Subject: Wall plastering machine for our hire fleet

We hire out site equipment to plastering crews and want to add an automatic wall plastering machine. The crew loads it with mortar, it travels up the wall laying a strip, and it smooths the strip on the way back. We would take 200 a year. It should sit in the middle of the price range.

Rooms are 2.85 to 2.95 m high. Each strip should be at least 900 mm wide, with no more than 50 mm left unplastered under the ceiling. Coats run from 5 to 30 mm, in gypsum, lime or cement mortar. The result must be flat within 3 mm under a 2 m straightedge. Crews set the machine out from a straight guide bar, 150 mm wide, laid along the foot of the wall. It carries 60 kg of mortar a fill, tipped in from buckets no higher than 750 mm. Up and down should take under 40 seconds, and one person should have it ready at the next strip in about a minute, without power tools. We may not drill into floors, walls or ceilings.

It has to go end first through a 900 mm doorway. It may be taken apart for the van, but no piece may be longer than 2.5 m, and the whole must stay under 170 kg.

Supply is 400 V three-phase from a 16 A five-pin socket. Rated power is 1,250 W.

Hirers are not gentle. The machine will be caked in mortar, hosed down and driven into window boards. A jam must not wreck it, and a loaded machine must not drop if the power fails. The operator must be able to stop it from where he stands at any moment, and nothing may start by itself.

Please send us a proposal.

**Design reasoning**

**What the wall asks of the machine**

1. **Load cases.** I take 600 N as the push of a metre-wide blade on stiff mortar, at any height up to 2.7 m. The moving part is estimated at 82.5 kg; with 60 kg of mortar it weighs 1,398 N. The third case is a jam at the blade.

**Standing firm without a drill**

2. **Clamp between floor and ceiling.** A free-standing machine loses: 600 N × 2.7 m = 1,620 N m. Against 212 kg (2,080 N) its weight would have to lie 0.78 m inside the tipping edge, which a 900 mm doorway rules out. So two posts are jacked against the ceiling, with ribbed rubber pads on the top beam. The machine is 2,813 mm high and jacks up 150 mm.

3. **One foot pump, two rams.** Two hand-screwed props would have to be turned evenly. One pump feeds a 35 mm ram inside each post. At the 20 bar relief setting they push 2 N/mm² × 1,924 mm² = 3.8 kN. They also carry mast, carriage and mortar, an estimated 1.8 kN, so at least 2.0 kN stays on the ceiling. Holding 600 N there takes a friction of 0.3, which ribbed rubber should give. Each pedal stroke lifts about 7 mm, so full travel takes 21 strokes. A screw foot stands directly under each ram and keeps the thrust off the castors. Two more under the rear rail plumb the mast.

4. **Dipped side members.** The base drops 65 mm under the rams. Without the dip, rams, posts and carriage would all start 65 mm higher and leave more wall for hand work.

5. **Posts.** These are 60 × 70 × 2 mm stainless tube. With 300 N each at mid-height of a 2,587 mm span they bow 300 × 2,587³ / (48 × 193,000 × 373,000) = 1.5 mm. They part at 562 mm over the floor, on folded spigots with M6 screws, so the longest piece is 2,210 mm, with its stop lug.

**Climbing level, and surviving a jam**

6. **Racks, not ropes.** Ropes for a 4.2 kN jam, at five times safety, are about 6 mm thick and want drums near 108 mm. That doubles the torque of a 55 mm pinion, and a rope goes slack if the blade catches on the way down. Two module 2.5 racks with 22-tooth pinions on one 25 mm shaft keep the carriage level.

7. **Drive.** The load puts 1,398 N × 27.5 mm = 38 N m on the shaft. With an estimated 25 N m of drag and a worm at 50% from rest, the motor must give 63 / (30 × 0.5) = 4.2 N m. A 1.1 kW motor gives 7.4 N m. At 1,420 rpm and 30:1 the carriage runs at 136 mm/s.

8. **A slip coupling before the worm.** Set to 5.5 N m, it limits the racks to 5.5 × 30 × 0.7 / 0.0275 = 4,200 N. The reducer then sees 116 N m of its 160. Without it, a motor that breaks down at 2.3 times its rating would push with about 13 kN.

9. **The brake sits on the worm's free end**, on the load side of that coupling, because vibration can make a worm creep. It must hold 38 / 30 = 1.3 N m and gives 8. If the coupling wears out, letting go of the button still stops the load.

10. **Guides.** The blade is 464 mm from the racks' pitch line. A downward jam makes an estimated 2,200 N m. Two tiers of wheels 196 mm apart take 2,200 / 0.196 / 2 = 5.6 kN a wheel; with the rack's reaction I estimate 5.9 kN. The double-row bearings carry 6.2 kN at rest, too close to an estimate to count as shown; the gentler downward coupling called for below must widen that. The wheels run near the posts' outer corners, where the tube is stiff.

**Laying up, smoothing down**

11. **A trough, not a pumped feed.** 60 kg is about 33 litres. Pumped during a 17 s climb, that is 118 l/min, far beyond a small mortar pump on this supply. So the mortar lies on a plate at 40 degrees and a canvas apron, and slides toward the wall. Two gas struts hold the plate up with 2 × 100 N × 0.157 m = 31 N m. The ceiling folds it nearly flat.

12. **A blade that tips.** Tilted, its lower edge trails on the way up; upright, its upper edge trails on the way down. The pivot is placed so that both edges stand within half a millimetre of the same plane. A 100 mm wing smooths the seam to the last strip.

13. **The ceiling does the switching.** An electric actuator would need its own switches and cable in the mortar. Instead, rollers on two levers meet the ceiling, then the top beam's arms press on the levers, and links push the blade most of the way upright. Over-centre gas springs finish the movement and hold it with 2 × 400 N × 81 / 108 × 0.221 m = 133 N m. The operator cocks the levers again at the bottom.

14. **Coat thickness.** Two M12 screws with 32 mm of travel bear on the guide bar and set coats of about 2 to 33 mm.

**Control from the floor**

15. The panel rides up with the carriage, out of reach. So there is also a radio handset with its own stop and hold-to-run buttons. Every stop cuts the coils and applies the brake. Two inductive switches find holes in the left post before the ends of travel.

16. **Cables and hoses.** The lead enters the front wall by a gland and hangs from the carriage. Motor, brake and both switches have a gland each; the three vibrators share one cable, with a slack loop to the blade. Three hydraulic hoses stay on the base.

**Making it at 200 a year**

That volume pays for no dies or moulds.

- Base, top beam and carriage frame: sawn steel tube and laser-cut plate, welded and painted. The 5 mm side frames are S355.
- Covers, blade and mortar plate: folded 304 sheet, for wet mortar and hosing. The bottom guard is aluminium, to save weight.
- Racks, pinions and shaft: C45. The upper rack is in two lengths; pins by each joint set the pitch, so the ends are cut back 0.3 mm.
- Guide wheels, pads and rollers: turned acetal. Pinion guards: printed ASA.
- Bought: motor, coupling, reducer, brake, pump, tank, gas springs, castors, vibrators, electrics.

**Assembly and service**

1. Weld the base; fit pedal, castors, feet, pump and rams.
2. Set the lower posts over the rams and fit the spigots.
3. Lower the carriage frame with wheels and drive over the posts.
4. Push the shaft through from the side, fit pinions and bearings, then tighten the reducer, which finds its place in wide holes.
5. Fit walls, blade, deck, levers, mortar plate and apron, then the side covers.
6. Plug on the upper posts and the top beam.

An eccentric pin sets each guide wheel against its post. After any jam, inspect wheels and posts.

**Check against the brief**

- Rooms 2.85 to 2.95 m: met once it stands, 2,813 to 2,963 mm; missed for putting it up, as the upper posts plug in from 2,767 + 104 = 2,871 mm and the top beam from 2,813 + 75 = 2,888 mm. The mast joints must close from the side, at a strength to be worked out.
- Strip 900 mm: met, 998 mm.
- 50 mm at the ceiling: not shown, 48 mm by estimate. It is 43 mm at the end stop; the upper switch drops out 18 mm before that and the carriage brakes in about 13 mm, so 43 + 18 − 13 = 48 mm. With its hole as far from the stop as the lower switch's, 10 mm further down, 58 mm would be left. To be measured, as the 2 mm to spare hang on an estimated braking distance, and on the switch holding until it is wholly off the metal; if it drops out sooner, more is left. The hole's height must be set from those measurements before release.
- Coats 5 to 30 mm off a 150 mm bar: the screws can set them; whether 30 mm holds on the wall in one pass is to be tested in gypsum, lime and cement mortar.
- Flat within 3 mm: to be tested.
- 60 kg a fill: the drive carries it; whether the trough, which has no side walls, holds 33 litres is to be tested; if it spills, the mortar plate needs side walls. At 1,800 kg/m³ a fill covers 2.5 m of strip about 13 mm thick, so thicker coats need refilling.
- Filling height 750 mm: missed in the highest rooms. The plate's lip is 642 mm up with the machine fully down, but about 690 to 795 mm once it is jacked and the carriage rests at its lower switch. In those rooms crews must fill before jacking, at about 655 mm, and let the mast down to refill. That doesn't settle it: the lip must come down 45 mm, and the trough's volume be worked out again.
- 40 s: met, 2 × 2,270 / 136 = 33 s.
- Next strip in a minute: missed, though one person can do it without power tools. Four screw feet and up to 19 pedal strokes take much of it. At one a second, the strokes and 4 × 2 × 5 = 40 turns of the feet take 59 s before the machine is rolled or plumbed, so the feet need quick-drop levers that bear the rams' thrust and leave the screws for plumbing; with them it is to be tested.
- No drilling: nothing is drilled, but the clamp counts on a friction of 0.3 at the ceiling, which has to be measured on dusty and painted ones before release.
- Doorway 900 mm: met with the mast off, 790 mm with the pedal down and 853 mm with it up.
- Longest piece 2.5 m: met, 2,210 mm.
- 170 kg: specified at 140 kg, but the pieces add up to an estimated 152 kg. Both meet it, but the changes still to come must fit in the 18 kg left; to be weighed.
- 1,250 W from a 16 A five-pin socket: met by estimate at the running load, about 850 W and 3 A. The motor gives 63 / (30 × 0.7) × 149 = 447 W; losses, vibrators and controls add about 400 W. Just before the coupling slips, the motor gives 5.5 × 149 = 820 W, which leaves too little to spare to call, so that draw has to be measured.
- Jam: missed downwards. The drive is protected, but a downward jam may mark a post or flatten a tread, and it presses the mast up against the ceiling with 4.2 kN, which a weak ceiling may not stand. An obstacle at the blade's very end loads one side more than I have worked out, upwards too; wheels and posts must be worked out for it before release. Downwards the drive must slip sooner, so it needs a second, weaker coupling that a freewheel bridges on the way up. Its setting has to be worked out from ceiling, guides and blade drag, and its room found, as the motor almost touches the rear wall.
- No drop on power failure, no self-start: met. The brake gives 8 N m where 1.3 N m holds the load, and the lift runs only while a button is held.
- Stop within reach: met as long as the operator carries the handset.
- Mortar and hosing: to be tested. The electrics sit in a sealed box, but the rear wall has open slots for air and for the blade's arms.
- Price: not costed.

Weak spots still open: about 335 to 435 mm at the wall's foot stays hand work in these rooms, because jacking lifts the carriage too. The next 220 mm or so are laid but not smoothed, since the blade's upper edge stops above them. Can your crews finish both by hand? If not, the blade must start lower. The lead has no cable chain, and needs a guide that keeps it clear of castors and blade. The latched pedal clears the floor by only 12 mm and the screw feet by 10 mm, so both must be raised over thresholds.

Not acceptable: nothing interlocks jack and lift, so an unclamped mast can tip with the carriage up. Switches at both ceiling pads must block the lift until the clamp is tight, and a catch must hold the rams' release shut until the carriage is down.

The model that follows does not show these changes yet. Its release waits for the clamp interlock, the gentler downward coupling, the new mast joints, the quick-drop levers, the lower filling lip, the lead's guide, your answer on the wall's foot, and the measurements and jam loads called for above.

design.py (build123d, millimetres) builds the pieces and their assembly, and ends with product, the parts list, where each made piece names the folder of its shop programs. Its other words: bodies: what moves as one, the first standing still; joins: how the copies of a body hold; joints: a tree, each at 0 in the pose drawn; stops: copies that meet at the end of a range; loops: pins that close a linkage; couples: gears, screws, belts and cables; cables: drawn only; order: each copy with the way it comes from, and how far; show: about six seconds of the product at work; slings: cloth or cord fast to two bodies; carries: the load of its use; yearly: how many are made in a year; spec: the ratings, loads, sizes and flows of such a product; drives: what moves each axis; tools: tool points with their payload; unit: two parts of one bought reducer or screw. Part 1 of 4:

FILE: design.py
"""Rack-climbing wall plastering machine: castor base, jacked twin mast, powered carriage, tripping trowel head."""
import math

from build123d import *


X, Y, Z = (1, 0, 0), (0, 1, 0), (0, 0, 1)
NEG_X, NEG_Y, NEG_Z = (-1, 0, 0), (0, -1, 0), (0, 0, -1)
SIDES = (-1, 1)
HANDS = {-1: "left", 1: "right"}
UP = (Align.CENTER, Align.CENTER, Align.MIN)
DOWN = (Align.CENTER, Align.CENTER, Align.MAX)
CLEAR = {4: 4.5, 5: 5.5, 6: 6.6, 8: 9, 10: 11}
WALL, THIN_WALL, HEAVY_WALL, TUBE_R = 2, 1.5, 3, 3
SHEET, PLATE, THICK = 1.2, 6, 8
WASHER_T = 1.6  # M6, plain and spring
HEAVY_WASHER = (21, 8.4, 4)  # DIN 7349
CLINCH_HOLE = 6.4  # M5 clinch nuts
GAP = 0.5  # between plates that turn on one pin
LEAD_IN = 1

# Base
RAIL, RAIL_Z, RAIL_Y = 40, 170, (-175, 225)
SILL_W, SILL_X, SILL_ENDS, POST_X = 100, 425, (-238, 270), 410
DIP, DIP_HALF, DIP_ANGLE = 65, 65, 45
DIP_Z, KNEE_Y = RAIL_Z - DIP, DIP_HALF + DIP
RAIL_L, SLOPE_L = 2 * SILL_X - SILL_W, DIP / math.sin(math.radians(DIP_ANGLE))
STUB_L = [abs(y) - KNEE_Y for y in SILL_ENDS]
CASTOR_D, CASTOR_W, CASTOR_TRAIL = 120, 32, 32
PAD_PLATE = 10
CASTOR_H = RAIL_Z - RAIL / 2 - PAD_PLATE
CASTOR_PLATE, CASTOR_BOLTS = (100, 85), (80, 60)
CASTORS = [(-SILL_X, -192, 0), (SILL_X, -192, 70), (-SILL_X, 224, 90), (SILL_X, 224, 90)]  # x, y, the way it trails
FOOT_PLATE, FOOT_PLATE_T, FOOT_THREAD, FOOT_LIFT, FOOT_RISE = 55, 20, 16, 10, 18  # screw feet: five turns to the floor, and further up for thresholds
LEG_X = 285
FEET = [(s * x, y) for x, y in ((POST_X, 0), (LEG_X, RAIL_Y[1])) for s in SIDES]  # either side of the weight: the pair at the wall plumbs the mast toward it
GAUGE_X, GAUGE_Z, GAUGE_T, GAUGE_THREAD, GAUGE_TRAVEL = 215, 40, 12, 12, 32  # on a guide bar 150 wide at the wall's foot they set coats of 2 to 33
GAUGE_Y, GAUGE_NUT = RAIL_Y[1] + RAIL / 2, 6
GAUGE_HEAD = GAUGE_Y + GAUGE_T + GAUGE_NUT + GAUGE_TRAVEL / 2

# Pedal and pump
PEDAL, PEDAL_ANGLE, PEDAL_SWING, PEDAL_L = (-222, 176), 48, 50, 212
PEDAL_X, PEDAL_SHAFT_X = (-172, 60), (-196, 265)  # the shaft ends halfway through the crank, and is welded in that recess
PEDAL_SHAFT_D, PEDAL_RAIL_D, RUNG_D, RUNGS = 20, 18, 16, (95, 184)
RUNG_L, TREAD_D, TREAD_L = PEDAL_X[1] - PEDAL_X[0], 22, 130
PUMP_X, PUMP_Y, PUMP_Z, PUMP_W, PUMP_H = PEDAL_SHAFT_X[1], -216, 255, 54, 120
PUMP_CRANK, PUMP_CRANK_ANGLE, PUMP_LINK = 36, 240, 82
PUMP_BOLTS = [(x, z) for x in (-17, 17) for z in (15, 65)]
RELEASE = (10, 68)
PUMP_BORE, PUMP_ROD, RELIEF_BAR = 35, 14, 20  # it pumps on the rod's side
PUMP_PORTS = [(s * PUMP_W / 2, 18, z) for s, z in ((1, -28), (1, -50), (-1, -35))]  # G1/4: to the left ram, to the right ram, from the tank
PEDAL_STOP_X = PUMP_X - 22
CATCH, CATCH_X, CATCH_THREAD, CATCH_L, CATCH_PIN = (-212, 143), PEDAL_STOP_X - THICK - 1, 10, 8, 5  # an index plunger keeps the sprung pedal down when not in use
TANK, TANK_SIZE, TANK_EARS, TANK_PORT = (-30, -120, 162), (220, 60, 50), 244, (122, 20, 11)  # rams and pump take 0.3 l, and 0.17 l more keep the outlet covered

# Rams
SADDLE, RAM_BOLTS, RAM_FLANGE = 80, 45, 11
RAM_Z = DIP_Z + RAIL / 2 + PAD_PLATE
BARREL_D, BORE, BARREL_L, RAM_FOOT_H = 45, 35, 280, 37
RAM_THREAD, RAM_PITCH, RAM_THREAD_L, RAM_PILOT = 40, 1.5, 14, 20
RAM_MOUTH, SEAL_LEAD, SEAL_LEAD_L = RAM_THREAD_L + 5.15, 1.2, 3.3  # the rings clear the thread and enter the bore on a cone of 20 degrees
GLAND_PILOT, ROD_PILOT = 14, (16, 8)  # centre the gland in the bore and the rod on the piston
PORT_D, PORT_PITCH, PORT_H, PORT_L, OIL_WAY = 13.157, 1.337, 23, 12, 6  # G1/4
PISTON_STUD, RAM_ROD_D, RAM_ROD_L, GLAND_HEAD, JACK = 12, 25, 204, 10, 150
PISTON_L = BARREL_L - 2 * RAM_THREAD_L - RAM_PILOT - GLAND_PILOT - JACK
SEAL_D, SEAL_CORD, SEAL_GROOVE = 30, 3, 4.15
GLAND_VENT, GLAND_VENT_R = 3, 15
BARREL_Z = RAM_Z + RAM_FOOT_H
PISTON_Z = BARREL_Z + RAM_THREAD_L + RAM_PILOT
THRUST_Z = PISTON_Z + PISTON_L + RAM_ROD_L

# Mast
POST_W, POST_D, POST_FOOT, SEAM, POST_TOP = 60, 70, 180, 562, 2767
POST_ROOM = (POST_W - 2 * WALL, POST_D - 2 * WALL)
MODULE, TEETH, BACKLASH = 2.5, 22, 0.25
PITCH, PINION_R = math.pi * MODULE, MODULE * TEETH / 2
RACK_W, RACK_H, RACK_SEAT, SHORT_TEETH = 25, 16, 6.5, 41
MIDDLE_TEETH, TOP_TEETH = 130, 150  # the upper post's rack in two lengths that fit mill and zinc bath
RACK_X, RACK_FOOT, RACK_JOINT = POST_X - (POST_W - RACK_W) / 2, SEAM - SHORT_TEETH * PITCH, SEAM + MIDDLE_TEETH * PITCH
LOW_SCREWS = [RACK_FOOT + (tooth + 0.5) * PITCH for tooth in range(3, SHORT_TEETH, 15)]
HIGH_SCREWS = [SEAM + (tooth + 0.5) * PITCH for tooth in sorted((*range(7, MIDDLE_TEETH + TOP_TEETH, 40), MIDDLE_TEETH + 2, 261, 274))]
RACK_PIN, RACK_PIN_L, RACK_RELIEF = 5, 14, 0.3  # each length is pinned by its joint, and its ends are cut back so that the pins set the pitch
RACK_PINS = [SEAM + gap * PITCH for gap in (-3, 3, MIDDLE_TEETH + 5)]
RACK_HEAD_D, RIVET_NUT_D, RIVET_NUT_HEAD = 11, 9, 0.5
SPIGOT_T, SPIGOT_L, TOP_SPIGOT_L, SPIGOT_HOLES, SPLICE_OFF = 3, 180, 75, (20, 55), 12
PLUG_PLAY, SPIGOT_LEAD = 1.4, 6  # spigots and bushes enter the narrowest tube, and their screws draw them to its rear wall
SPIGOT_Z = THRUST_Z + THICK
LOW_SPLICE = [SPIGOT_Z + h for h in SPIGOT_HOLES]
HIGH_SPLICE = [top - h for top in (SPIGOT_Z + SPIGOT_L, POST_TOP) for h in SPIGOT_HOLES]
POST_BUSH, POST_BUSH_H, POST_BUSH_SCREW = (POST_ROOM[0] - PLUG_PLAY, POST_ROOM[1] - PLUG_PLAY), 20, 20
STOP_LUG = (20, 40, 12)  # beside the posts' feet and behind their tops, met by the edges of the side frames
CAP_T, BEAM, BEAM_HALF, ARM_W, ARM_H, ARM_Y, LOOP_GAP = 3, 35, 445, 50, 30, (-150, 15), 50
BEAM_Y, BEAM_Z, ARM_Z, ARM_L = -12, POST_TOP + CAP_T + BEAM / 2, POST_TOP + CAP_T + ARM_H / 2, ARM_Y[1] - ARM_Y[0]
PLUG_HEAD, CEILING_PAD = 3, (150, 30, 8)  # the ribbed pads grip the ceiling, and give a millimetre, which keeps the clamp tight
CEILING = BEAM_Z + BEAM / 2 + CEILING_PAD[2]
LIFT = 2270  # until the ceiling has pressed levers and mortar plate flat

# Carriage
FLOOR, DECK, FRONT, REAR = 240, 440, -235, 280
FRAME_X, FRAME_T, STANDOFF, GUARD_T = 446, 5, 25, 1
FRAME_OUT, FRAME_FOOT = FRAME_X + FRAME_T, FLOOR + GUARD_T
COVER_X, WALL_TOP, DECK_LIP, LIP_SCREW_Z = FRAME_OUT + STANDOFF, DECK - 3, 20, DECK - 11
MID_Y = (FRONT + REAR) / 2
TIE, TIE_Y = (25, 15), (-162.5, 227.5)  # cross members
TIE_TOP = FRAME_FOOT + TIE[1]
COVER_SCREWS = [(MID_Y + s * 215, z) for s in SIDES for z in (262, 422)]
FRONT_SCREWS, REAR_SCREWS = [(FRONT + 16, z) for z in (275, 400)], [(REAR - 16, z) for z in (275, 320)]
FRONT_LIP_X, REAR_LIP_X = (-425, 425), (-425, 0, 425)
GUARD_SCREWS, GUARD_PILOT = [(x, y) for x in (-350, 0, 350) for y in TIE_Y], 3.3
NOTCH_W, NOTCH_TOP = 62, 380
SKIRT_SCREWS, GUARD_LIP = [(x, 253) for x in (-215, 0, 215)], 20
COVER_LEG, BUMPER, BUMPER_L, BUMPER_SHOWS = 26, 20, 38, 14
BUMPER_SCREWS = [(y, FLOOR - COVER_LEG / 2) for y in (FRONT + 14, REAR - 14)]
WHEEL_D, WHEEL_W, WHEEL_X = 50, 30, 424  # guide wheels, which reach out to the stiff corner of the post
WHEEL_Z = (212, 408)  # two tiers, which hold the trowel's moment both ways
WHEELS = [(s * (POST_D + WHEEL_D) / 2, z) for s in SIDES for z in WHEEL_Z]
TAB_ROOT_R = 20  # where the lower wheels' tabs leave the side frame
WIPER_T, WIPER_LAP = 3, 16
ECCENTRIC, WHEEL_STUD_L, WHEEL_KEY = 0.75, 18, 5  # a key in the stud's end turns each wheel against its post
WHEEL_GROOVE = (33.7, 1.5)  # DIN 472
WHEEL_PINCH = 0.08  # on the diameter: the acetal is tight on its bearing and on the post
WHEEL_BEARING, SHAFT_BEARING = (12, 32, 14), (25, 52, 15)  # 4201, 6205
WHEEL_LIP = 2  # the bearing lies against it, under the post's corner and close to the side frame
WHEEL_SEAT = WHEEL_LIP - WHEEL_W / 2
WHEEL_CLIPS, WHEEL_COLLAR = WHEEL_SEAT + WHEEL_BEARING[2], FRAME_X - WHEEL_X + WHEEL_SEAT
PAD_Y, PAD_Z, PAD_T, PAD_FLOOR = 20, (262, 415), 5.2, 1.7  # 0.8 off each post
SENSORS, SENSOR_D, SENSOR_L, SENSOR_GAP = [(-11, 310), (-11, 370)], 12, 22, 1.5
SENSOR_WINDOW, SENSOR_LEAD = 40, (14, 4)  # the lower switch is wholly off the metal for the last 28 before its stop, the upper for 18, to end close under the ceiling; the carriage brakes in 13, or 16 going down loaded
LOW_WINDOW, HIGH_WINDOW = (SENSORS[0][0], SENSORS[0][1] + SENSOR_LEAD[0]), (SENSORS[1][0], SENSORS[1][1] + LIFT - SENSOR_LEAD[1])
SENSOR_NOSE = POST_X + POST_W / 2 + SENSOR_GAP - FRAME_OUT
FRAME_CLIP = (-100, 383)  # holds the switches' cables

# Lift drive
SHAFT = (-POST_D / 2 - RACK_H + MODULE - PINION_R, 283)
SHAFT_D, SHAFT_L, KEY_W, KEY_H, KEY_DEPTH, PINION_KEY, REDUCER_KEY = 25, 922, 8, 7, 4, 32, 80  # DIN 6885
PINION_W, HUB_D, HUB_L, KEYWAY_TO = 28, 45, 14, 15.8
PINION_X, SET_SCREW_AT = RACK_X + PINION_W / 2, PINION_W + 6
KEY_X = PINION_X - (PINION_W + HUB_L) / 2
HOUSING_D, HOUSING_L, HOUSING_PILOT, HOUSING_PILOT_L, HOUSING_BOLTS = 86, 15, 62, 4.5, 74
CUP_WALL, CUP_L, CUP_EAR, CUP_SCREWS = 2.4, 86, 3, [(-47, -9), (-47, 9)]
SPACER_D, SPACER_L = 32, FRAME_OUT - HOUSING_PILOT_L - PINION_X
REDUCER_X, REDUCER_HALF, REDUCER_BOLTS, WORM_Z, RATIO = -250, 53, 95, 63, 30
COUPLING_D, COUPLING_L, SLIP_NM = 68, 55, 5.5  # a slip coupling between motor and worm
WORM_EFFICIENCY = 0.7
LIFT_FORCE = round(1000 * SLIP_NM * RATIO * WORM_EFFICIENCY / PINION_R, -1)
MOTOR_Y, MOTOR_D, MOTOR_L, MOTOR_BOLTS, MOTOR_RPM = 95, 174, 203, 115, 1420  # IEC 90S B14, non-ventilated
MOTOR_STUD_L, MOTOR_STUD_IN = 90, 12  # from the motor through the coupling's housing and the reducer's flange
BRAKE_Y, BRAKE_L, BRAKE_BOLTS = -82, 49.8, 90

# Controls
DOOR_X, DOOR_Z, DOOR_T, GASKET_T, GASKET_FREE, DOOR_LAP = (-130, 180), (275, 417), 3, 2.1, 3, 10
DOOR_SIZE, DOOR_MID = (DOOR_X[1] - DOOR_X[0], DOOR_Z[1] - DOOR_Z[0]), (sum(DOOR_X) / 2, sum(DOOR_Z) / 2)
DOOR_FACE = FRONT - GASKET_T - DOOR_T
GASKET_W = 6
DOOR_PIVOT, DOOR_HINGE_Z = (DOOR_X[0] - 5, DOOR_FACE - 1), (312, 392)
BUTTON_X, BUTTON_Z, BUTTON_HOLE = [-86 + 38 * k for k in range(5)], 315, 22.3  # IEC 60947-5-1
LATCH, INLET = (138, 366), (197, 305)
EARTH, DOOR_STUDS, KEEPER = (160, 291), [(-78, 385), (-100, 362)], (11, 3, 148)  # the door's studs: earth, cable clip
BOX_X, BOX_Z, BOX_BACK, BOX_FLANGE = (-145, 216), (270, 428), -98, 18
BOX_DEPTH = BOX_BACK - FRONT - SHEET
BOX_STUDS = [(x + s * 10, z) for s, x in zip(SIDES, BOX_X) for z in (282, 412)]
PORT_Z, REAR_PORT_Z, GLAND_PLAY = 410, 316, 0.3
PORTS = {"brake": (-128, 12), "lower switch": (-102, 12), "upper switch": (-76, 12), "motor": (-45, 16), "receiver": (0, 16), "earth": (102, 12), "vibrators": (132, 16)}  # one gland a cable: x, thread
REAR_PORTS = ["earth", "vibrators"]
GLAND_SIZES = {12: (15, 22, 4.5), 16: (19, 25, 8), 20: (25, 27, 12)}  # by thread: flats, height, cable
DIN_X, DIN_Z, DIN_L, DIN_SCREWS = 30, DOOR_MID[1], 330, 310  # EN 60715 top hat
# x, width, height, depth; all their screws lie behind the door opening
DEVICES = {"Breaker": (-95, 45, 90, 78), "Contactor": (-26, 90, 58, 57), "Phase relay": (29, 18, 90, 66), "Power supply": (66, 53, 90, 55), "Relay": (115, 36, 90, 66), "Terminals": (151, 32, 50, 47)}
DEVICE_SHOULDER = 44
RECEIVER, RECEIVER_SIZE, RECEIVER_EARS = (40, 165), (110, 70, 36), 128  # under the bottom guard
HANDSET, HANDSET_SIZE = (-290, RAIL_Y[0], RAIL_Z + RAIL / 2), (110, 36, 18)  # stowed on the base by its magnet
THIN_CABLE, MOTOR_CABLE, LEAD_D = (size[2] for size in GLAND_SIZES.values())
PLUG, COIL_Y = (-241, -75), -175

# Head
HEAD_BEAM, HEAD_BEAM_Y, HEAD_TOP, HEAD_HALF, CHEEK_T = 50, (295, 320), 500, 500, 3
HEAD_BEAM_W, HEAD_BEAM_L, HEAD_BEAM_AT = HEAD_BEAM_Y[1] - HEAD_BEAM_Y[0], 2 * (HEAD_HALF - THICK), (sum(HEAD_BEAM_Y) / 2, HEAD_TOP - HEAD_BEAM / 2)
CHEEK_HEEL, CHEEK_BOLTS = 322, [(338, 440), (352, 412)]
FACE_Y, TROWEL_FOOT, TROWEL_T, WING, WING_RETURN = 415, 275, 2, 100, 35
PIVOT, TROWEL_LEAN, TROWEL_TILT = (390, 294), -1, 15  # tilted on the way up
TROWEL_BACK = FACE_Y - TROWEL_T - PIVOT[0]
WING_Y = FACE_Y + 3  # half a millimetre behind the leaning trowel's smoothing edge
ARM_TIP = (-222, 40)  # from the pivot
PIVOT_BUSH, PIVOT_SLEEVE, PIVOT_EYE = (22, 12), (14, 16), 18  # rubber-metal bushes: nothing slides in the mortar
EAR_X = (HEAD_BEAM_L - PIVOT_SLEEVE[1]) / 2
BUFFER, BUFFER_STUD, BUFFER_X, BUFFER_UP, LEVER_BUFFER_Y = (25, 20), 10, 466, 124, -124  # rubber stops behind the tilted trowel and under the lying levers
VIBRATOR_X, VIBRATOR_UP, VIBRATOR_BOLTS, VIBRATOR_FOOT = (-280, 0, 280), 91, (40, 82), 6
STIFFENER_H, STIFFENER_BACK = 112, -12  # with the blade it makes a closed box from ear to ear
APRON_T, APRON_SAG, TROWEL_LIP, STRIP, STRIP_UP = 1, (362, 482), 21, (984, 16, 2), 26  # the apron closes the trough from plate to trowel, and folds down before the head beam
STRIP_X, STRIP_Y = [155 * k for k in range(-3, 4)], TROWEL_BACK + TROWEL_T - TROWEL_LIP + STRIP[1] / 2
CLIP_SCREWS, CLIP_EYE = [(100, 74), (170, 74)], (-12, 5.6)  # the trowel's earth stud and cable clip
HINGE, HINGE_D, HINGE_BUSH_D, HINGE_FLANGE, HINGE_X = (291, 509), 12, 14, (20, 1), (-415, -50, 415)
FLAP_T, FLAP_HALF, FLAP_ANGLE, FLAP_L, FLAP_OFF, FLAP_LIP, FLAP_EAR_T = 1.5, 494, 40, 190, 12, 50, 3
LEVER, LEVER_X, LEVER_L, LEVER_REST, LEVER_D, CRANK = (60, 460), 462, 325, 3, 18, 108
LEVER_WALL, CRANK_T = 4, 12
FRAME_EAR = 22  # of the side frame, round the lever's shaft
LEVER_HEAD, LEVER_FLATS, FORK_T, FORK_W, FORK_REACH, ROLLER_D, ROLLER_W = (30, 27), 16, 2.5, 20, 30, 42, 20
LEVER_TUBE_L = LEVER_L - FORK_REACH
BLOCK, BLOCK_Y, BUSH = 35, (-18, 42), (20, 24, 16, 28, 2)
BLOCK_SCREWS = [(y, s * 8) for y in (22, 36) for s in SIDES]
CRANK_X = FRAME_X - BLOCK - BUSH[4] - GAP - CRANK_T / 2
ARM_X, LINK_X, GAS_X, SPRING_LUG_X = (CRANK_X + (CRANK_T - PLATE) / 2 + k * (PLATE + GAP) for k in range(4))
PIN_D, PIN_HEAD, SHORT_GRIP, LONG_GRIP, CLIP_GROOVE = 10, (15, 2.5), 13, 26, 1.1  # DIN 471
GAS_FOOT, GAS_EXTENDED, GAS_STROKE = (250, 351), 145, 40  # over centre: they hold the trowel upright with 130 N m, or tilted on its buffers
ROD_X, STRUT_EXTENDED, STRUT_STROKE = 385, 345, 120  # gas struts hold the mortar plate up with 31 N m, against 20 of a full trough; their tubes lie under the deck
GAS_DEAD = 40  # from the eye to the end of the bore
BRACKET_SCREW, BRACKET_DROP = 22, 21
BRACKET_X = [s * ROD_X + k * BRACKET_SCREW for s in SIDES for k in SIDES]
HINGE_ROD_L = 2 * (FLAP_HALF + GAP)
LEVER_END = CRANK_X - CRANK_T / 2 + GAP - LEVER_X


def polar(centre, radius, angle):
    return (centre[0] + radius * math.cos(math.radians(angle)), centre[1] + radius * math.sin(math.radians(angle)))


def heading(a, b):
    return math.degrees(math.atan2(b[1] - a[1], b[0] - a[0]))


def elbow(a, reach_a, b, reach_b):
    """Where two links from a and b meet, left of the line from a to b."""
    span = math.dist(a, b)
    return polar(a, reach_a, heading(a, b) + math.degrees(math.acos((reach_a**2 + span**2 - reach_b**2) / (2 * reach_a * span))))


def on_trowel(point, tilt=0):
    return polar(PIVOT, math.hypot(*point), heading((0, 0), point) + TROWEL_LEAN + tilt)


def on_flap(along, above):
    """From the hinge: up the mortar plate's slope, and square to it."""
    return polar(polar((0, 0), along, 180 - FLAP_ANGLE), above, 90 - FLAP_ANGLE)


def ring(diameter, count, start, centre=(0, 0)):
    return [polar(centre, diameter / 2, start + 360 * k / count) for k in range(count)]


def corners(width, height):
    return [(a * width / 2, b * height / 2) for a in SIDES for b in SIDES]


def pump_eye(pedal_angle):
    y, z = polar(PEDAL, PUMP_CRANK, PUMP_CRANK_ANGLE + pedal_angle)
    return (PUMP_Y, z + math.sqrt(PUMP_LINK**2 - (PUMP_Y - y) ** 2))


VIBRATOR_SCREWS = [(x + u, VIBRATOR_UP + v) for x in VIBRATOR_X for u, v in corners(*VIBRATOR_BOLTS)]

# Pins of the two linkages
PUMP_PIN, PUMP_EYE = polar(PEDAL, PUMP_CRANK, PUMP_CRANK_ANGLE), pump_eye(0)
PUMP_STROKE = pump_eye(-PEDAL_SWING)[1] - PUMP_EYE[1]
JACK_STEP = PUMP_STROKE * (PUMP_BORE**2 - PUMP_ROD**2) / (2 * BORE**2)  # for each stroke of the pedal
CRANK_PIN, ARM_PIN = polar(LEVER, CRANK, -LEVER_REST), on_trowel(ARM_TIP)
ROLLER = polar(LEVER, LEVER_L, 180 - LEVER_REST)
FLAP_KNEE = on_flap(FLAP_L, FLAP_OFF + FLAP_T / 2)
LIP_Y, LIP_Z = HINGE[0] + FLAP_KNEE[0] - 20, HINGE[1] + FLAP_KNEE[1] - FLAP_T / 2
FLAP_PIN = (LIP_Y, LIP_Z - BRACKET_DROP)
LINK_L, GAS_L = (math.dist(CRANK_PIN, p) for p in (ARM_PIN, GAS_FOOT))
STRUT_FOOT = (FLAP_PIN[0], FLAP_PIN[1] - STRUT_EXTENDED)
FLAP_SWING = (heading(HINGE, elbow(STRUT_FOOT, STRUT_EXTENDED - STRUT_STROKE, HINGE, math.dist(HINGE, FLAP_PIN))) - heading(HINGE, FLAP_PIN)) % 360
PINION_PHASE = 90 + math.degrees(((SEAM - SHAFT[1]) % PITCH - PITCH / 2) / PINION_R)  # the keyed tooth, which puts a gap on a tooth of the rack


def trip_lift(tilt):
    """The lift at which the levers have been pushed down to that tilt of the trowel: by the ceiling on their rollers, and last by the arms' plugs."""
    angle = -math.radians(heading(LEVER, elbow(LEVER, CRANK, on_trowel(ARM_TIP, tilt), LINK_L)))
    under_arm = ARM_Z - ARM_H / 2 - (LEVER[0] - ARM_Y[0] + PLUG_HEAD) * math.tan(angle) - FORK_W / 2 / math.cos(angle)
    return min(CEILING - ROLLER_D / 2 - LEVER_L * math.sin(angle), under_arm) - LEVER[1]


def plate_fold(lift):
    """How far the ceiling has pressed the mortar plate down."""
    rise = (CEILING - lift - HINGE[1] - FLAP_T) / math.hypot(*FLAP_KNEE)
    return max(0, 180 - heading((0, 0), FLAP_KNEE) - math.degrees(math.asin(min(rise, 1))))


# ---------------------------------------------------------------- sketches and stock shapes

def side_view(x=0, origin=(0, 0)):
    """A plane drawn on in y and z, for a piece whose own origin is at origin."""
    return Plane((x, -origin[0], -origin[1]), Y, X)


def front_view(y=0, z=0):
    """A plane drawn on in x and z, for a piece whose own origin is at height z."""
    return Plane((0, y, -z), X, NEG_Y)


def folded(plane, line, thickness, radius=None):
    """The section of a folded sheet along its middle line."""
    radius = radius or thickness
    ways = [heading(a, b) for a, b in zip(line, line[1:])]
    turns = [0, *((b - a + 180) % 360 - 180 for a, b in zip(ways, ways[1:])), 0]
    faces = {s: [polar(p, thickness / 2 / math.cos(math.radians(turn / 2)), way + turn / 2 + 90 * s) for p, way, turn in zip(line, [ways[0], *ways], turns)] for s in SIDES}
    with BuildSketch(plane) as section:
        Polygon(*faces[-1], *faces[1][::-1], align=None)
        for s in SIDES:
            for point, turn in zip(faces[s][1:-1], turns[1:-1]):
                fillet(section.vertices().sort_by_distance((*point, 0))[0], radius if turn * s > 0 else radius + thickness)
    return section.sketch


def stepped(steps, start=0):
    """The half section of a turned shape along z. A step: diameter, length, and the chamfers at its start and end."""
    points, z = [(0, start)], start
    for diameter, length, *ends in steps:
        r, (first, last) = diameter / 2, ends or (0, 0)
        points += [(r - first, z), (r, z + abs(first)), (r, z + length - abs(last)), (r - last, z + length)]
        z += length
    with BuildSketch(Plane.XZ) as section:
        Polygon(*dict.fromkeys((round(r, 4), round(h, 4)) for r, h in [*points, (0, z)]), align=None)
    return section.sketch


def circles(plane, points, diameter):
    with BuildSketch(plane) as pattern:
        with Locations(*points):
            Circle(diameter / 2)
    return pattern.sketch


def window(plane, across, up, radius=0):
    """A rectangle between two pairs of limits."""
    with BuildSketch(plane) as shape:
        with Locations((sum(across) / 2, sum(up) / 2)):
            Rectangle(abs(across[1] - across[0]), abs(up[1] - up[0]))
        if radius:
            fillet(shape.vertices(), radius)
    return shape.sketch


def outline(plane, points, radius=0):
    with BuildSketch(plane) as shape:
        Polygon(*points, align=None)
        if radius:
            fillet(shape.vertices(), radius)
    return shape.sketch


def hexagon(flats, z=0):
    with BuildSketch(Plane.XY.offset(z)) as shape:
        RegularPolygon(flats / 2, 6, major_radius=False)
    return shape.sketch


def crank_outline(length, hub, tip):
    """Two round ends joined by their tangents."""
    angle = math.degrees(math.acos((hub - tip) / length))
    a, b, c, d = polar((0, 0), hub, angle), polar((0, 0), hub, -angle), polar((length, 0), tip, -angle), polar((length, 0), tip, angle)
    with BuildSketch(Plane.YZ) as shape:
        with BuildLine():
            ThreePointArc(a, (-hub, 0), b)
            Line(b, c)
            ThreePointArc(c, (length + tip, 0), d)
            Line(d, a)
        make_face()
    return shape.sketch


def box_tube(width, height, wall, length, mitres=(0, 0)):
    """Rectangular tube along z; a mitre leans the cut across the height."""
    low, high = (height * math.tan(math.radians(m)) for m in mitres)
    with BuildPart() as tube:
        with BuildSketch(Plane.XY.offset(-height)):
            RectangleRounded(width, height, TUBE_R)
            RectangleRounded(width - 2 * wall, height - 2 * wall, TUBE_R - wall, mode=Mode.SUBTRACT)
        extrude(amount=length + 2 * height)
        extrude(outline(Plane.YZ, [(-height, -low), (height, low), (height, length + high), (-height, length - high)]), width, both=True, mode=Mode.INTERSECT)
    return tube.part


def sleeve(outside, inside, length):
    with BuildPart() as tube:
        Cylinder(outside / 2, length, align=UP)
        Hole(inside / 2)
    return tube.part


def link(length, width):
    with BuildPart() as bar:
        extrude(window(Plane.YZ, (0, length), (-width / 2, width / 2)), PLATE / 2, both=True)
        extrude(circles(Plane.YZ, [(0, 0), (length, 0)], 2 * PIN_D), PLATE / 2, both=True)
        fillet([e for e in bar.edges().filter_by(Axis.X) if abs(abs(e.center().Z) - width / 2) < 0.01], 8)
        extrude(circles(Plane.YZ, [(0, 0), (length, 0)], PIN_D), PLATE, both=True, mode=Mode.SUBTRACT)
    return bar.part


def link_pin(grip):
    with BuildPart() as pin:
        revolve(stepped([(PIN_D - 0.06, 2.4, 0.5, 0), (9.6, CLIP_GROOVE), (PIN_D - 0.06, grip), (*PIN_HEAD, 0, 0.5)], -grip - CLIP_GROOVE - 2.4))
    return pin.part


# ---------------------------------------------------------------- base

def make_base_rail():
    return box_tube(RAIL, RAIL, THIN_WALL, RAIL_L)


def make_front_sill():
    return box_tube(SILL_W, RAIL, WALL, STUB_L[0], (0, DIP_ANGLE / 2))


def make_rear_sill():
    return box_tube(SILL_W, RAIL, WALL, STUB_L[1], (0, DIP_ANGLE / 2))


def make_sill_slope():
    return box_tube(SILL_W, RAIL, WALL, SLOPE_L, (-DIP_ANGLE / 2, -DIP_ANGLE / 2))


def make_sill_dip():
    with BuildPart() as dip:
        add(box_tube(SILL_W, RAIL, WALL, 2 * DIP_HALF, (DIP_ANGLE / 2, -DIP_ANGLE / 2)))
        extrude(circles(Plane.XZ, [(SILL_X - POST_X, DIP_HALF)], FOOT_THREAD + 2), RAIL, mode=Mode.SUBTRACT)
    return dip.part


def make_sill_cap():
    with BuildPart() as cap:
        with BuildSketch():
            RectangleRounded(SILL_W - WALL, RAIL - WALL, WALL)
        extrude(amount=WALL)
    return cap.part


def make_castor_pad():
    with BuildPart() as pad:
        with BuildSketch():
            RectangleRounded(*CASTOR_PLATE, 6)
            Circle(32, mode=Mode.SUBTRACT)
        extrude(amount=PAD_PLATE)
        with Locations(*corners(*CASTOR_BOLTS)):
            Hole(8 / 2)
    return pad.part


def make_saddle():
    with BuildPart() as saddle:
        with BuildSketch():
            with Locations((SILL_X - POST_X, 0)):  # reaches both side walls of the sill
                RectangleRounded(SILL_W - 2 * WALL, SADDLE, 6)
            Circle(18, mode=Mode.SUBTRACT)
        extrude(amount=PAD_PLATE)
        with Locations(*corners(RAM_BOLTS, RAM_BOLTS)):
            Hole(8 / 2)
    return saddle.part


def make_foot_plate():
    with BuildPart() as plate:
        with BuildSketch():
            RectangleRounded(FOOT_PLATE, FOOT_PLATE, 6)
        extrude(amount=FOOT_PLATE_T)
        Hole(FOOT_THREAD / 2)
    return plate.part


def make_foot_leg():
    return box_tube(RAIL, RAIL, THIN_WALL, DIP)


def make_gauge_bracket():
    with BuildPart() as bracket:
        extrude(window(Plane.XY, (-16, 16), (-18, RAIL_Z + 12 - GAUGE_Z), 5), GAUGE_T)
        Hole(GAUGE_THREAD / 2)
    return bracket.part


def make_pump_bracket():
    with BuildPart() as bracket:
        extrude(window(Plane.XZ, (-PUMP_W / 2, PUMP_W / 2), (RAIL_Z + RAIL / 2 - PUMP_Z, 78), 2), -THICK)
        extrude(circles(Plane.XZ, PUMP_BOLTS, CLEAR[6]), -THICK, mode=Mode.SUBTRACT)
    return bracket.part


def make_pump_gusset():
    foot = RAIL_Y[0] + RAIL / 2 - TUBE_R - PUMP_Y - PUMP_W / 2 - THICK
    with BuildPart() as gusset:
        extrude(outline(Plane.YZ, [(0, 0), (foot, 0), (foot, 8), (5, 44), (0, 44)]), PLATE / 2, both=True)
    return gusset.part


def make_tank_lug():
    with BuildPart() as lug:
        extrude(window(Plane.XY, (-12, 12), (RAIL_Y[0] + RAIL / 2 - TANK[1], 12)), THICK)
        fillet(lug.edges().filter_by(Axis.Z).group_by(Axis.Y)[-1], 6)
        Hole(6 / 2)
    return lug.part


def make_pedal_stop():
    """Reaches under the base rail, and takes the foot's weight off the pump."""
    toe, sole = RAIL_Y[0] + RAIL / 2 - TUBE_R - PEDAL[0], RAIL_Z - RAIL / 2 - PEDAL[1]
    with BuildPart() as stop:
        extrude(outline(Plane.YZ, [(-15, 4), (-2, sole - 21), (22, sole - 24), (toe + 3, sole - 11), (toe + 3, sole), (22, sole), (15, 4)], 3), THICK / 2, both=True)
        extrude(circles(Plane.YZ, [(0, 0)], 36), THICK / 2, both=True)
        extrude(circles(Plane.YZ, [(0, 0)], PEDAL_SHAFT_D + 0.4), THICK, both=True, mode=Mode.SUBTRACT)
        extrude(circles(side_view(0, PEDAL), [CATCH], CATCH_PIN + 3), THICK, both=True, mode=Mode.SUBTRACT)
    return stop.part


def make_catch_lug():
    view, (y, z) = side_view(0, CATCH), CATCH
    with BuildPart() as lug:
        extrude(window(view, (y - 13, RAIL_Y[0] - RAIL / 2), (z - 13, z + 21)), THICK / 2, both=True)
        fillet(lug.edges().filter_by(Axis.X).group_by(Axis.Y)[0], 10)
        extrude(circles(view, [CATCH], CATCH_THREAD), THICK, both=True, mode=Mode.SUBTRACT)
    return lug.part


def make_pedal_lug():
    with BuildPart() as lug:
        extrude(window(Plane.YZ, (-17, RAIL_Y[0] - RAIL / 2 - PEDAL[0]), (-20, 16)), PLATE / 2, both=True)
        fillet(lug.edges().filter_by(Axis.X).group_by(Axis.Y)[0], 15)
        extrude(circles(Plane.YZ, [(0, 0)], PEDAL_SHAFT_D + 0.5), PLATE, both=True, mode=Mode.SUBTRACT)
    return lug.part


def make_pedal_shaft():
    return sleeve(PEDAL_SHAFT_D, PEDAL_SHAFT_D - 2 * HEAVY_WALL, PEDAL_SHAFT_X[1] - PEDAL_SHAFT_X[0])


def make_pedal_rail():
    with BuildPart() as rail:
        add(sleeve(PEDAL_RAIL_D, PEDAL_RAIL_D - 2 * HEAVY_WALL, PEDAL_L))
        extrude(circles(Plane.YZ, [(0, 0)], PEDAL_SHAFT_D), PEDAL_RAIL_D, both=True, mode=Mode.SUBTRACT)
    return rail.part


def make_pedal_rung():
    with BuildPart() as rung:
        add(sleeve(RUNG_D, RUNG_D - 2 * WALL, RUNG_L))
        extrude(circles(Plane.YZ, [(0, 0), (0, RUNG_L)], PEDAL_RAIL_D), RUNG_D, both=True, mode=Mode.SUBTRACT)
    return rung.part


def make_pedal_tread():
    return sleeve(TREAD_D, RUNG_D + 0.2, TREAD_L)


def make_pump_crank():
    with BuildPart() as crank:
        extrude(crank_outline(PUMP_CRANK, 17, 11), PLATE / 2, both=True)
        extrude(circles(Plane.YZ, [(0, 0)], PEDAL_SHAFT_D + 0.4), PLATE, both=True, mode=Mode.SUBTRACT)
        extrude(circles(Plane.YZ, [(PUMP_CRANK, 0)], PIN_D), PLATE, both=True, mode=Mode.SUBTRACT)
    return crank.part


def make_pump_link():
    return link(PUMP_LINK, 16)


def make_short_pin():
    return link_pin(SHORT_GRIP)


def make_long_pin():
    return link_pin(LONG_GRIP)


# ---------------------------------------------------------------- rams

def make_ram_foot():
    with BuildPart() as foot:
        revolve(stepped([(SADDLE - 1, RAM_FLANGE, 0.5, 0), (BARREL_D, RAM_FOOT_H - RAM_FLANGE), (BORE + 0.5, 3), (RAM_THREAD, RAM_THREAD_L - 3, 0, 1),
                         (BORE - 0.1, RAM_PILOT - SEAL_GROOVE - 4), (SEAL_D, SEAL_GROOVE), (BORE - 0.1, 4, 0, 1)]))
        extrude(circles(Plane.XY.offset(PORT_H - OIL_WAY / 2), [(0, 0)], OIL_WAY), BARREL_L, mode=Mode.SUBTRACT)
        extrude(circles(Plane.YZ, [(0, PORT_H)], OIL_WAY), BARREL_D, mode=Mode.SUBTRACT)
        extrude(circles(Plane.YZ.offset(BARREL_D / 2), [(0, PORT_H)], PORT_D), -PORT_L, mode=Mode.SUBTRACT)
        extrude(circles(Plane.XY, corners(RAM_BOLTS, RAM_BOLTS), CLEAR[8]), RAM_FLANGE, mode=Mode.SUBTRACT)
    return foot.part


def make_ram_barrel():
    mouth = [(RAM_THREAD, RAM_THREAD_L + 1), (RAM_THREAD + 0.5, RAM_MOUTH - RAM_THREAD_L - 1)]
    cone = [(0, RAM_MOUTH), (BORE / 2 + SEAL_LEAD, RAM_MOUTH), (BORE / 2, RAM_MOUTH + SEAL_LEAD_L)]
    with BuildPart() as barrel:
        revolve(stepped([(BARREL_D, BARREL_L, 0.5, 0.5)]))
        revolve(outline(Plane.XZ, [*cone, *((r, BARREL_L - z) for r, z in cone[::-1])]), mode=Mode.SUBTRACT)
        revolve(stepped(mouth), mode=Mode.SUBTRACT)
        revolve(stepped(mouth[::-1], BARREL_L - RAM_MOUTH), mode=Mode.SUBTRACT)
    return barrel.part


def make_ram_piston():
    with BuildPart() as piston:
        revolve(stepped([(BORE - 0.1, 8, 1, 0), (SEAL_D, SEAL_GROOVE), (BORE - 0.1, PISTON_L - 8 - SEAL_GROOVE, 0, 0.5),
                         (ROD_PILOT[0] - 0.02, ROD_PILOT[1] - 1, 0, 0.5), (9.4, 4.15), (PISTON_STUD, 14, 0, 1.2)]))
    return piston.part


def make_ram_rod():
    with BuildPart() as rod:
        revolve(stepped([(RAM_ROD_D - 0.06, RAM_ROD_L, 0.5, 1)]))
        revolve(stepped([(*ROD_PILOT, -0.5, 0), (PISTON_STUD, 21)]), mode=Mode.SUBTRACT)
        with Locations((0, 0, RAM_ROD_L)):
            Hole(10 / 2, 22)
    return rod.part


def make_ram_gland():
    with BuildPart() as gland:
        revolve(stepped([(BARREL_D - 1, GLAND_HEAD, 1, 0), (BORE + 0.5, 3), (RAM_THREAD, RAM_THREAD_L - 3, 0, 1), (BORE - 0.04, GLAND_PILOT, 0, 0.3)], -GLAND_HEAD))
        revolve(stepped([(RAM_ROD_D, GLAND_HEAD + RAM_THREAD_L + GLAND_PILOT, -0.3, -0.3)], -GLAND_HEAD), mode=Mode.SUBTRACT)
        with PolarLocations(GLAND_VENT_R, 2):  # vents, which also take the pin spanner
            Hole(GLAND_VENT / 2)
    return gland.part


# ---------------------------------------------------------------- mast

def post(side, foot, top, rivet_nuts, splice_screws, sensor):
    with BuildPart() as tube:
        add(box_tube(POST_W, POST_D, WALL, top - foot))
        with Locations(front_view(-POST_D / 2, foot)):
            with Locations(*[(side * (RACK_X - POST_X), z) for z in rivet_nuts]):
                CounterSinkHole(RIVET_NUT_D / 2, RIVET_NUT_D / 2 + RIVET_NUT_HEAD, 2 * WALL, 90)
        extrude(circles(front_view(0, foot), [(-side * SPLICE_OFF, z) for z in splice_screws], CLEAR[6]), -POST_D, mode=Mode.SUBTRACT)
        extrude(circles(front_view(0, foot), [(side * (RACK_X - POST_X), z) for z in RACK_PINS if foot < z < top], RACK_PIN), POST_D, mode=Mode.SUBTRACT)
        if foot == POST_FOOT:
            extrude(circles(Plane.XZ, [(s * POST_BUSH_SCREW, POST_BUSH_H / 2) for s in SIDES], CLEAR[5]), -POST_D, mode=Mode.SUBTRACT)
        if side < 0:  # the limit switch drops out at this window
            extrude(circles(side_view(0, (0, foot)), [sensor], SENSOR_WINDOW), -POST_W, mode=Mode.SUBTRACT)
    return tube.part


def make_left_lower_post():
    return post(-1, POST_FOOT, SEAM, LOW_SCREWS, LOW_SPLICE, LOW_WINDOW)


def make_right_lower_post():
    return post(1, POST_FOOT, SEAM, LOW_SCREWS, LOW_SPLICE, None)


def make_left_upper_post():
    return post(-1, SEAM, POST_TOP, HIGH_SCREWS, HIGH_SPLICE, HIGH_WINDOW)


def make_right_upper_post():
    return post(1, SEAM, POST_TOP, HIGH_SCREWS, HIGH_SPLICE, None)


def on_rack(heights, foot, teeth):
    return [z - foot for z in heights if 0 < z - foot < teeth * PITCH]


def rack(foot, teeth):
    """Back on y = 0, teeth toward -y; both ends lie in the middle of a gap, so that two lengths run on in pitch."""
    slope, flanks = math.tan(math.radians(20)), []
    root, tip = PITCH / 4 + 1.25 * MODULE * slope, PITCH / 4 - MODULE * slope
    floor = 2.25 * MODULE - RACK_H
    for k in range(teeth):
        z = (k + 0.5) * PITCH
        flanks += [(floor, z - root), (-RACK_H, z - tip), (-RACK_H, z + tip), (floor, z + root)]
    holes, top = [(0, z) for z in on_rack(LOW_SCREWS + HIGH_SCREWS, foot, teeth)], teeth * PITCH - RACK_RELIEF
    with BuildPart() as bar:
        extrude(outline(Plane.YZ, [(floor, RACK_RELIEF), (0, RACK_RELIEF), (0, top), (floor, top), *flanks[::-1]]), RACK_W / 2, both=True)
        extrude(circles(Plane.XZ, [(0, z) for z in on_rack(RACK_PINS, foot, teeth)], RACK_PIN), RACK_H, mode=Mode.SUBTRACT)
        extrude(circles(Plane.XZ, holes, CLEAR[6]), RACK_SEAT, mode=Mode.SUBTRACT)
        extrude(circles(Plane.XZ.offset(RACK_SEAT), holes, RACK_HEAD_D), RACK_H, mode=Mode.SUBTRACT)
    return bar.part


def make_short_rack():
    return rack(RACK_FOOT, SHORT_TEETH)


def make_middle_rack():
    return rack(SEAM, MIDDLE_TEETH)


def make_top_rack():
    return rack(RACK_JOINT, TOP_TEETH)


def spigot_nuts(length):
    return sorted({z for h in SPIGOT_HOLES for z in (h, length - h)})


def spigot(length):
    x, back, tip = (POST_ROOM[0] - SPIGOT_T - PLUG_PLAY) / 2, (POST_ROOM[1] - SPIGOT_T) / 2, PLUG_PLAY - POST_ROOM[1] / 2
    with BuildPart() as channel:
        extrude(folded(Plane.XY, [(-x, tip), (-x, back), (x, back), (x, tip)], SPIGOT_T), length)
        chamfer(channel.edges().filter_by(Axis.X).group_by(Axis.Y)[0], SPIGOT_LEAD)
        with Locations(*[Plane((SPLICE_OFF, POST_ROOM[1] / 2, z), X, Y) for z in spigot_nuts(length)]):
            CounterSinkHole(RIVET_NUT_D / 2, RIVET_NUT_D / 2 + RIVET_NUT_HEAD, 2 * SPIGOT_T, 90)
    return channel.part


def make_post_spigot():
    return spigot(SPIGOT_L)


def make_top_spigot():
    return spigot(TOP_SPIGOT_L)


def make_thrust_plate():
    half = (POST_ROOM[0] - PLUG_PLAY) / 2
    with BuildPart() as plate:
        extrude(window(Plane.XY, (-half, half), (-19, POST_ROOM[1] / 2 - 0.5), 4), THICK)
        Hole(CLEAR[10] / 2)
    return plate.part


def make_post_bush():
    with BuildPart() as bush:
        with BuildSketch():
            with Locations((0, (POST_ROOM[1] - POST_BUSH[1]) / 2)):  # screwed against the post's rear wall
                RectangleRounded(*POST_BUSH, TUBE_R)
        extrude(amount=POST_BUSH_H)
        Hole(BARREL_D / 2 + 0.15)
        extrude(circles(front_view(POST_ROOM[1] / 2), [(s * POST_BUSH_SCREW, POST_BUSH_H / 2) for s in SIDES], 5), 12, mode=Mode.SUBTRACT)
    return bush.part


def make_stop_lug():
    with BuildPart() as lug:
        Box(*STOP_LUG, align=UP)
    return lug.part


def make_post_cap():
    with BuildPart() as cap:
        with BuildSketch():
            RectangleRounded(POST_W, POST_D - 1, TUBE_R)
        extrude(amount=CAP_T)
    return cap.part


def make_top_beam():
    return box_tube(BEAM, BEAM, THIN_WALL, 2 * BEAM_HALF)


def make_ceiling_arm():
    return box_tube(ARM_W, ARM_H, THIN_WALL, ARM_L)


def make_loop_bar():
    return box_tube(ARM_H, ARM_H, THIN_WALL, LOOP_GAP)

# ---------------------------------------------------------------- carriage frame and drive

def make_side_frame():
    view, top, seat = side_view(0, (0, FLOOR)), DECK - SHEET, HEAD_TOP - HEAD_BEAM
    ear, nose = (LEVER[0] - FRAME_EAR, LEVER[0] + BLOCK_Y[1] + 2), HEAD_BEAM_Y[1]
    wheel_y, wheel_z = WHEELS[2]
    tab = [(wheel_y - 32, FRAME_FOOT), (wheel_y - 16, wheel_z - 16), (wheel_y + 16, wheel_z - 16), (wheel_y + 40, FRAME_FOOT)]
    tabs = [*((-y, z) for y, z in tab[::-1]), *tab]
    holes = [([SHAFT], HOUSING_PILOT), (ring(HOUSING_BOLTS, 4, 45, SHAFT) + COVER_SCREWS + FRONT_SCREWS + REAR_SCREWS + [(PAD_Y, z) for z in PAD_Z], 5),
             ([FRAME_CLIP, *((SHAFT[0] + y, SHAFT[1] + z) for y, z in CUP_SCREWS)], 5), ([(y, z + ECCENTRIC) for y, z in WHEELS], 10),
             (SENSORS, SENSOR_D), ([LEVER], LEVER_HEAD[0] + 2), ([(LEVER[0] + y, LEVER[1] + z) for y, z in BLOCK_SCREWS], CLEAR[6])]
    with BuildPart() as frame:
        with BuildSketch(view) as blank:
            Polygon((FRONT + 4, FRAME_FOOT), *tabs, (REAR - 4, FRAME_FOOT), (REAR - 4, 340), (nose, 340), (nose + 17, 390), (nose, seat), (REAR + 16, seat), (REAR + 16, DECK - DECK_LIP - 3),
                    (REAR - 6, DECK - DECK_LIP - 3), (REAR - 6, top), (ear[1], top), (ear[1], LEVER[1] + FRAME_EAR), (ear[0], LEVER[1] + FRAME_EAR), (ear[0], top), (FRONT + 4, top), align=None)
            roots = [blank.vertices().sort_by_distance((*point, 0))[0] for point in tabs if point[1] == FRAME_FOOT]
            fillet([corner for corner in blank.vertices() if corner not in roots], 2)
            fillet([blank.vertices().sort_by_distance(root)[0] for root in roots], TAB_ROOT_R)
        extrude(amount=FRAME_T / 2, both=True)
        for span in ((-195, -135), (112, 232)):
            extrude(window(view, span, (280, 398), 20), FRAME_T, both=True, mode=Mode.SUBTRACT)
        for points, diameter in holes:
            extrude(circles(view, points, diameter), FRAME_T, both=True, mode=Mode.SUBTRACT)
    return frame.part


def make_cross_member():
    with BuildPart() as tube:
        add(box_tube(*TIE, THIN_WALL, 2 * FRAME_X))
        extrude(circles(Plane.XZ, [(0, x + FRAME_X) for x, y in GUARD_SCREWS if y == TIE_Y[0]], GUARD_PILOT), TIE[1], mode=Mode.SUBTRACT)
    return tube.part


def make_reducer_plate():
    """A torque arm on the two springy cross members; its wide holes let the reducer find its place on the shaft."""
    view, front, rear, y = side_view(0, SHAFT), TIE_Y[0] - 9, TIE_Y[1] + 9, SHAFT[0]
    low, high = SHAFT[1] - 50, SHAFT[1] + 50
    with BuildPart() as plate:
        extrude(outline(view, [(front, TIE_TOP), (y - 62, TIE_TOP), (y - 48, low), (y + 48, low), (y + 58, FRAME_FOOT + 3), (rear - 32, FRAME_FOOT + 3), (rear - 26, TIE_TOP), (rear, TIE_TOP),
                               (rear, TIE_TOP + 17), (y + 90, TIE_TOP + 17), (y + 48, high), (y - 46, high), (y - 50, TIE_TOP + 24), (front, TIE_TOP + 10)], 3), FRAME_T)
        extrude(circles(view, [SHAFT], 60), FRAME_T, mode=Mode.SUBTRACT)
        extrude(circles(view, ring(REDUCER_BOLTS, 4, 45, SHAFT), CLEAR[10]), FRAME_T, mode=Mode.SUBTRACT)
    return plate.part


def make_spring_lug():
    view, face, back = side_view(0, GAS_FOOT), TIE_Y[1] - TIE[0] / 2, TIE_Y[1] + TIE[0] / 2
    y, z = GAS_FOOT
    with BuildPart() as lug:
        extrude(outline(view, [(face - 10, FRAME_FOOT + 3), (face, FRAME_FOOT + 3), (face, TIE_TOP), (back, TIE_TOP), (y + 11, z - 20), (y + 11, z + 11), (y - 11, z + 11), (y - 11, z - 20), (face - 10, TIE_TOP)]), PLATE / 2, both=True)
        fillet(lug.edges().filter_by(Axis.X).group_by(Axis.Z)[-1], 10)
        extrude(circles(view, [GAS_FOOT], PIN_D), PLATE, both=True, mode=Mode.SUBTRACT)
    return lug.part


def make_strut_lug():
    view, face = side_view(0, STRUT_FOOT), TIE_Y[1] - TIE[0] / 2
    y, z = STRUT_FOOT
    with BuildPart() as lug:
        extrude(outline(view, [(y - 11, z - 12), (face, FRAME_FOOT + 3), (face, TIE_TOP), (face + 20, TIE_TOP), (face + 20, TIE_TOP + 8), (y + 8, z + 11), (y - 11, z + 11)]), PLATE / 2, both=True)
        fillet(lug.edges().filter_by(Axis.X).group_by(Axis.Y)[0], 10)
        extrude(circles(view, [STRUT_FOOT], PIN_D), PLATE, both=True, mode=Mode.SUBTRACT)
    return lug.part


def make_head_beam():
    return box_tube(HEAD_BEAM_W, HEAD_BEAM, WALL, HEAD_BEAM_L)


def make_beam_end():
    """Closes the head beam and reaches down to the trowel's pivot."""
    view, (front, back), (y, z) = side_view(0, HEAD_BEAM_AT), HEAD_BEAM_Y, PIVOT
    with BuildPart() as end:
        extrude(outline(view, [(front - 2, HEAD_TOP), (front - 2, 440), (322, 375), (y - 14, z - 14), (y + 14, z - 14), (y + 14, z + 14), (356, 448), (back + 1, 458), (back + 1, HEAD_TOP)], 4), THICK / 2, both=True)
        extrude(circles(view, CHEEK_BOLTS, 8), THICK, both=True, mode=Mode.SUBTRACT)
        extrude(circles(view, [PIVOT], PIN_D + 0.1), THICK, both=True, mode=Mode.SUBTRACT)
    return end.part


def buffer_seat(inner, outer):
    with BuildPart() as seat:
        extrude(window(Plane.XY, (inner, outer), (-13, 13)), -THICK)
        Hole(6 / 2)
    return seat.part


def make_trowel_seat():
    """Bridges side frame and beam end behind the trowel."""
    return buffer_seat(FRAME_OUT - BUFFER_X, HEAD_BEAM_L / 2 - BUFFER_X)


def make_lever_seat():
    """Stands out from the side frame, under the deck."""
    return buffer_seat(FRAME_OUT - LEVER_X, LEVER_X - FRAME_OUT)


def make_hinge_lug():
    view = side_view(0, HINGE)
    with BuildPart() as lug:
        extrude(window(view, (HINGE[0] - 8, HEAD_BEAM_Y[0]), (DECK + 2, HINGE[1]), 2), THICK / 2, both=True)
        extrude(circles(view, [HINGE], 21), THICK / 2, both=True)
        extrude(circles(view, [HINGE], HINGE_BUSH_D), THICK, both=True, mode=Mode.SUBTRACT)
    return lug.part


def make_guide_wheel():
    seat = WHEEL_BEARING[1]
    with BuildPart() as wheel:
        revolve(stepped([(WHEEL_D + WHEEL_PINCH, WHEEL_W, 1, 1)], -WHEEL_W / 2))
        revolve(stepped([(seat - 5, WHEEL_LIP), (seat - WHEEL_PINCH, WHEEL_W - WHEEL_LIP, 0, -0.5)], -WHEEL_W / 2), mode=Mode.SUBTRACT)
        revolve(stepped([WHEEL_GROOVE], WHEEL_CLIPS), mode=Mode.SUBTRACT)
    return wheel.part


def make_wheel_pin():
    bore, _, width = WHEEL_BEARING
    with BuildPart() as pin:
        revolve(stepped([(17.5, WHEEL_COLLAR), (bore, width), (11.5, CLIP_GROOVE), (bore, 2.4, 0, 0.5)]))
        extrude(circles(Plane.XY, [(ECCENTRIC, 0)], 10), -WHEEL_STUD_L)
        chamfer(pin.edges().filter_by(GeomType.CIRCLE).sort_by(Axis.Z)[0], 1)
        with BuildSketch(Plane.XY.offset(-WHEEL_STUD_L)):
            with Locations((ECCENTRIC, 0)):
                RegularPolygon(WHEEL_KEY / 2, 6, major_radius=False)
        extrude(amount=WHEEL_KEY - 1, mode=Mode.SUBTRACT)
    return pin.part


def make_side_pad():
    with BuildPart() as pad:
        revolve(stepped([(28, PAD_T, 0, 1.5)]))
        revolve(stepped([(CLEAR[5], PAD_FLOOR), (10, PAD_T)]), mode=Mode.SUBTRACT)
    return pad.part


def make_cross_shaft():
    with BuildPart() as shaft:
        extrude(circles(Plane.YZ, [(0, 0)], SHAFT_D), SHAFT_L / 2, both=True)
        chamfer(shaft.edges().filter_by(GeomType.CIRCLE), LEAD_IN)
        with BuildSketch(Plane.XY.offset(SHAFT_D / 2 - KEY_DEPTH)):
            with Locations((-KEY_X, 0), (KEY_X, 0)):
                SlotOverall(PINION_KEY, KEY_W)
            with Locations((REDUCER_X, 0)):
                SlotOverall(REDUCER_KEY, KEY_W)
        extrude(amount=KEY_DEPTH, mode=Mode.SUBTRACT)
    return shaft.part


def pinion_outline():
    """Involute teeth of 20 degrees, one of them on +x."""
    base, root, tip = PINION_R * math.cos(math.radians(20)), PINION_R - 1.25 * MODULE, PINION_R + MODULE

    def involute(radius):
        angle = math.acos(min(base / radius, 1))
        return math.tan(angle) - angle

    def flank(radius, middle, side):
        return polar((0, 0), radius, middle + side * math.degrees((PITCH / 2 - BACKLASH) / (2 * PINION_R) + involute(PINION_R) - involute(radius)))

    with BuildSketch() as shape:
        with BuildLine():
            for middle in (360 * k / TEETH for k in range(TEETH)):
                for side in SIDES:
                    Line(flank(root, middle, side), flank(base, middle, side))
                    ThreePointArc(*(flank(radius, middle, side) for radius in (base, PINION_R, tip)))
                ThreePointArc(flank(tip, middle, -1), polar((0, 0), tip, middle), flank(tip, middle, 1))
                Line(flank(root, middle, 1), flank(root, middle + 360 / TEETH, -1))
        make_face()
    return shape.sketch


def make_pinion():
    with BuildPart() as pinion:
        extrude(pinion_outline(), PINION_W, dir=Z)
        revolve(stepped([(HUB_D, HUB_L, 0, 1)], PINION_W))
        revolve(stepped([(SHAFT_D, PINION_W + HUB_L, -0.5, -0.5)]), mode=Mode.SUBTRACT)
        extrude(window(Plane.XY, (0, KEYWAY_TO), (-KEY_W / 2, KEY_W / 2)), PINION_W + HUB_L, mode=Mode.SUBTRACT)
        extrude(circles(Plane.YZ, [(0, SET_SCREW_AT)], 6), HUB_D, mode=Mode.SUBTRACT)  # set screw over the key
    return pinion.part


def make_pinion_guard():
    """A cup from the side frame over the pinion, open where the rack passes."""
    rack_middle = FRAME_X - RACK_X
    with BuildPart() as cup:
        revolve(stepped([(HOUSING_PILOT + 2 * CUP_WALL, CUP_L, 0, 0.5)]))
        extrude(window(Plane.XY, (CUP_SCREWS[0][0] - 8, 0), (-17, 17), 5), CUP_EAR)
        revolve(stepped([(HOUSING_PILOT, CUP_L - CUP_WALL), (SHAFT_D + 9, CUP_WALL)]), mode=Mode.SUBTRACT)
        extrude(window(Plane.XZ, (PINION_R - MODULE - 3, HOUSING_PILOT), [rack_middle + s * (RACK_W / 2 + 3) for s in SIDES]), HOUSING_PILOT, both=True, mode=Mode.SUBTRACT)
        extrude(circles(Plane.XZ, [(0, FRAME_X - PINION_X + SET_SCREW_AT)], 7), HOUSING_PILOT, both=True, mode=Mode.SUBTRACT)  # for the set screw's key
        extrude(window(Plane.XZ, (-12, -5), [rack_middle + s * PINION_W / 2 for s in SIDES]), HOUSING_PILOT, both=True, mode=Mode.SUBTRACT)  # grit falls and is hosed out here
        extrude(window(Plane.XZ, (-2, 5), [rack_middle + s * PINION_W / 2 for s in SIDES]), HOUSING_PILOT, both=True, mode=Mode.SUBTRACT)
        extrude(circles(Plane.XY, CUP_SCREWS, CLEAR[5]), CUP_EAR, mode=Mode.SUBTRACT)
    return cup.part


def make_shaft_spacer():
    return sleeve(SPACER_D, SPACER_D - 2 * HEAVY_WALL, SPACER_L)
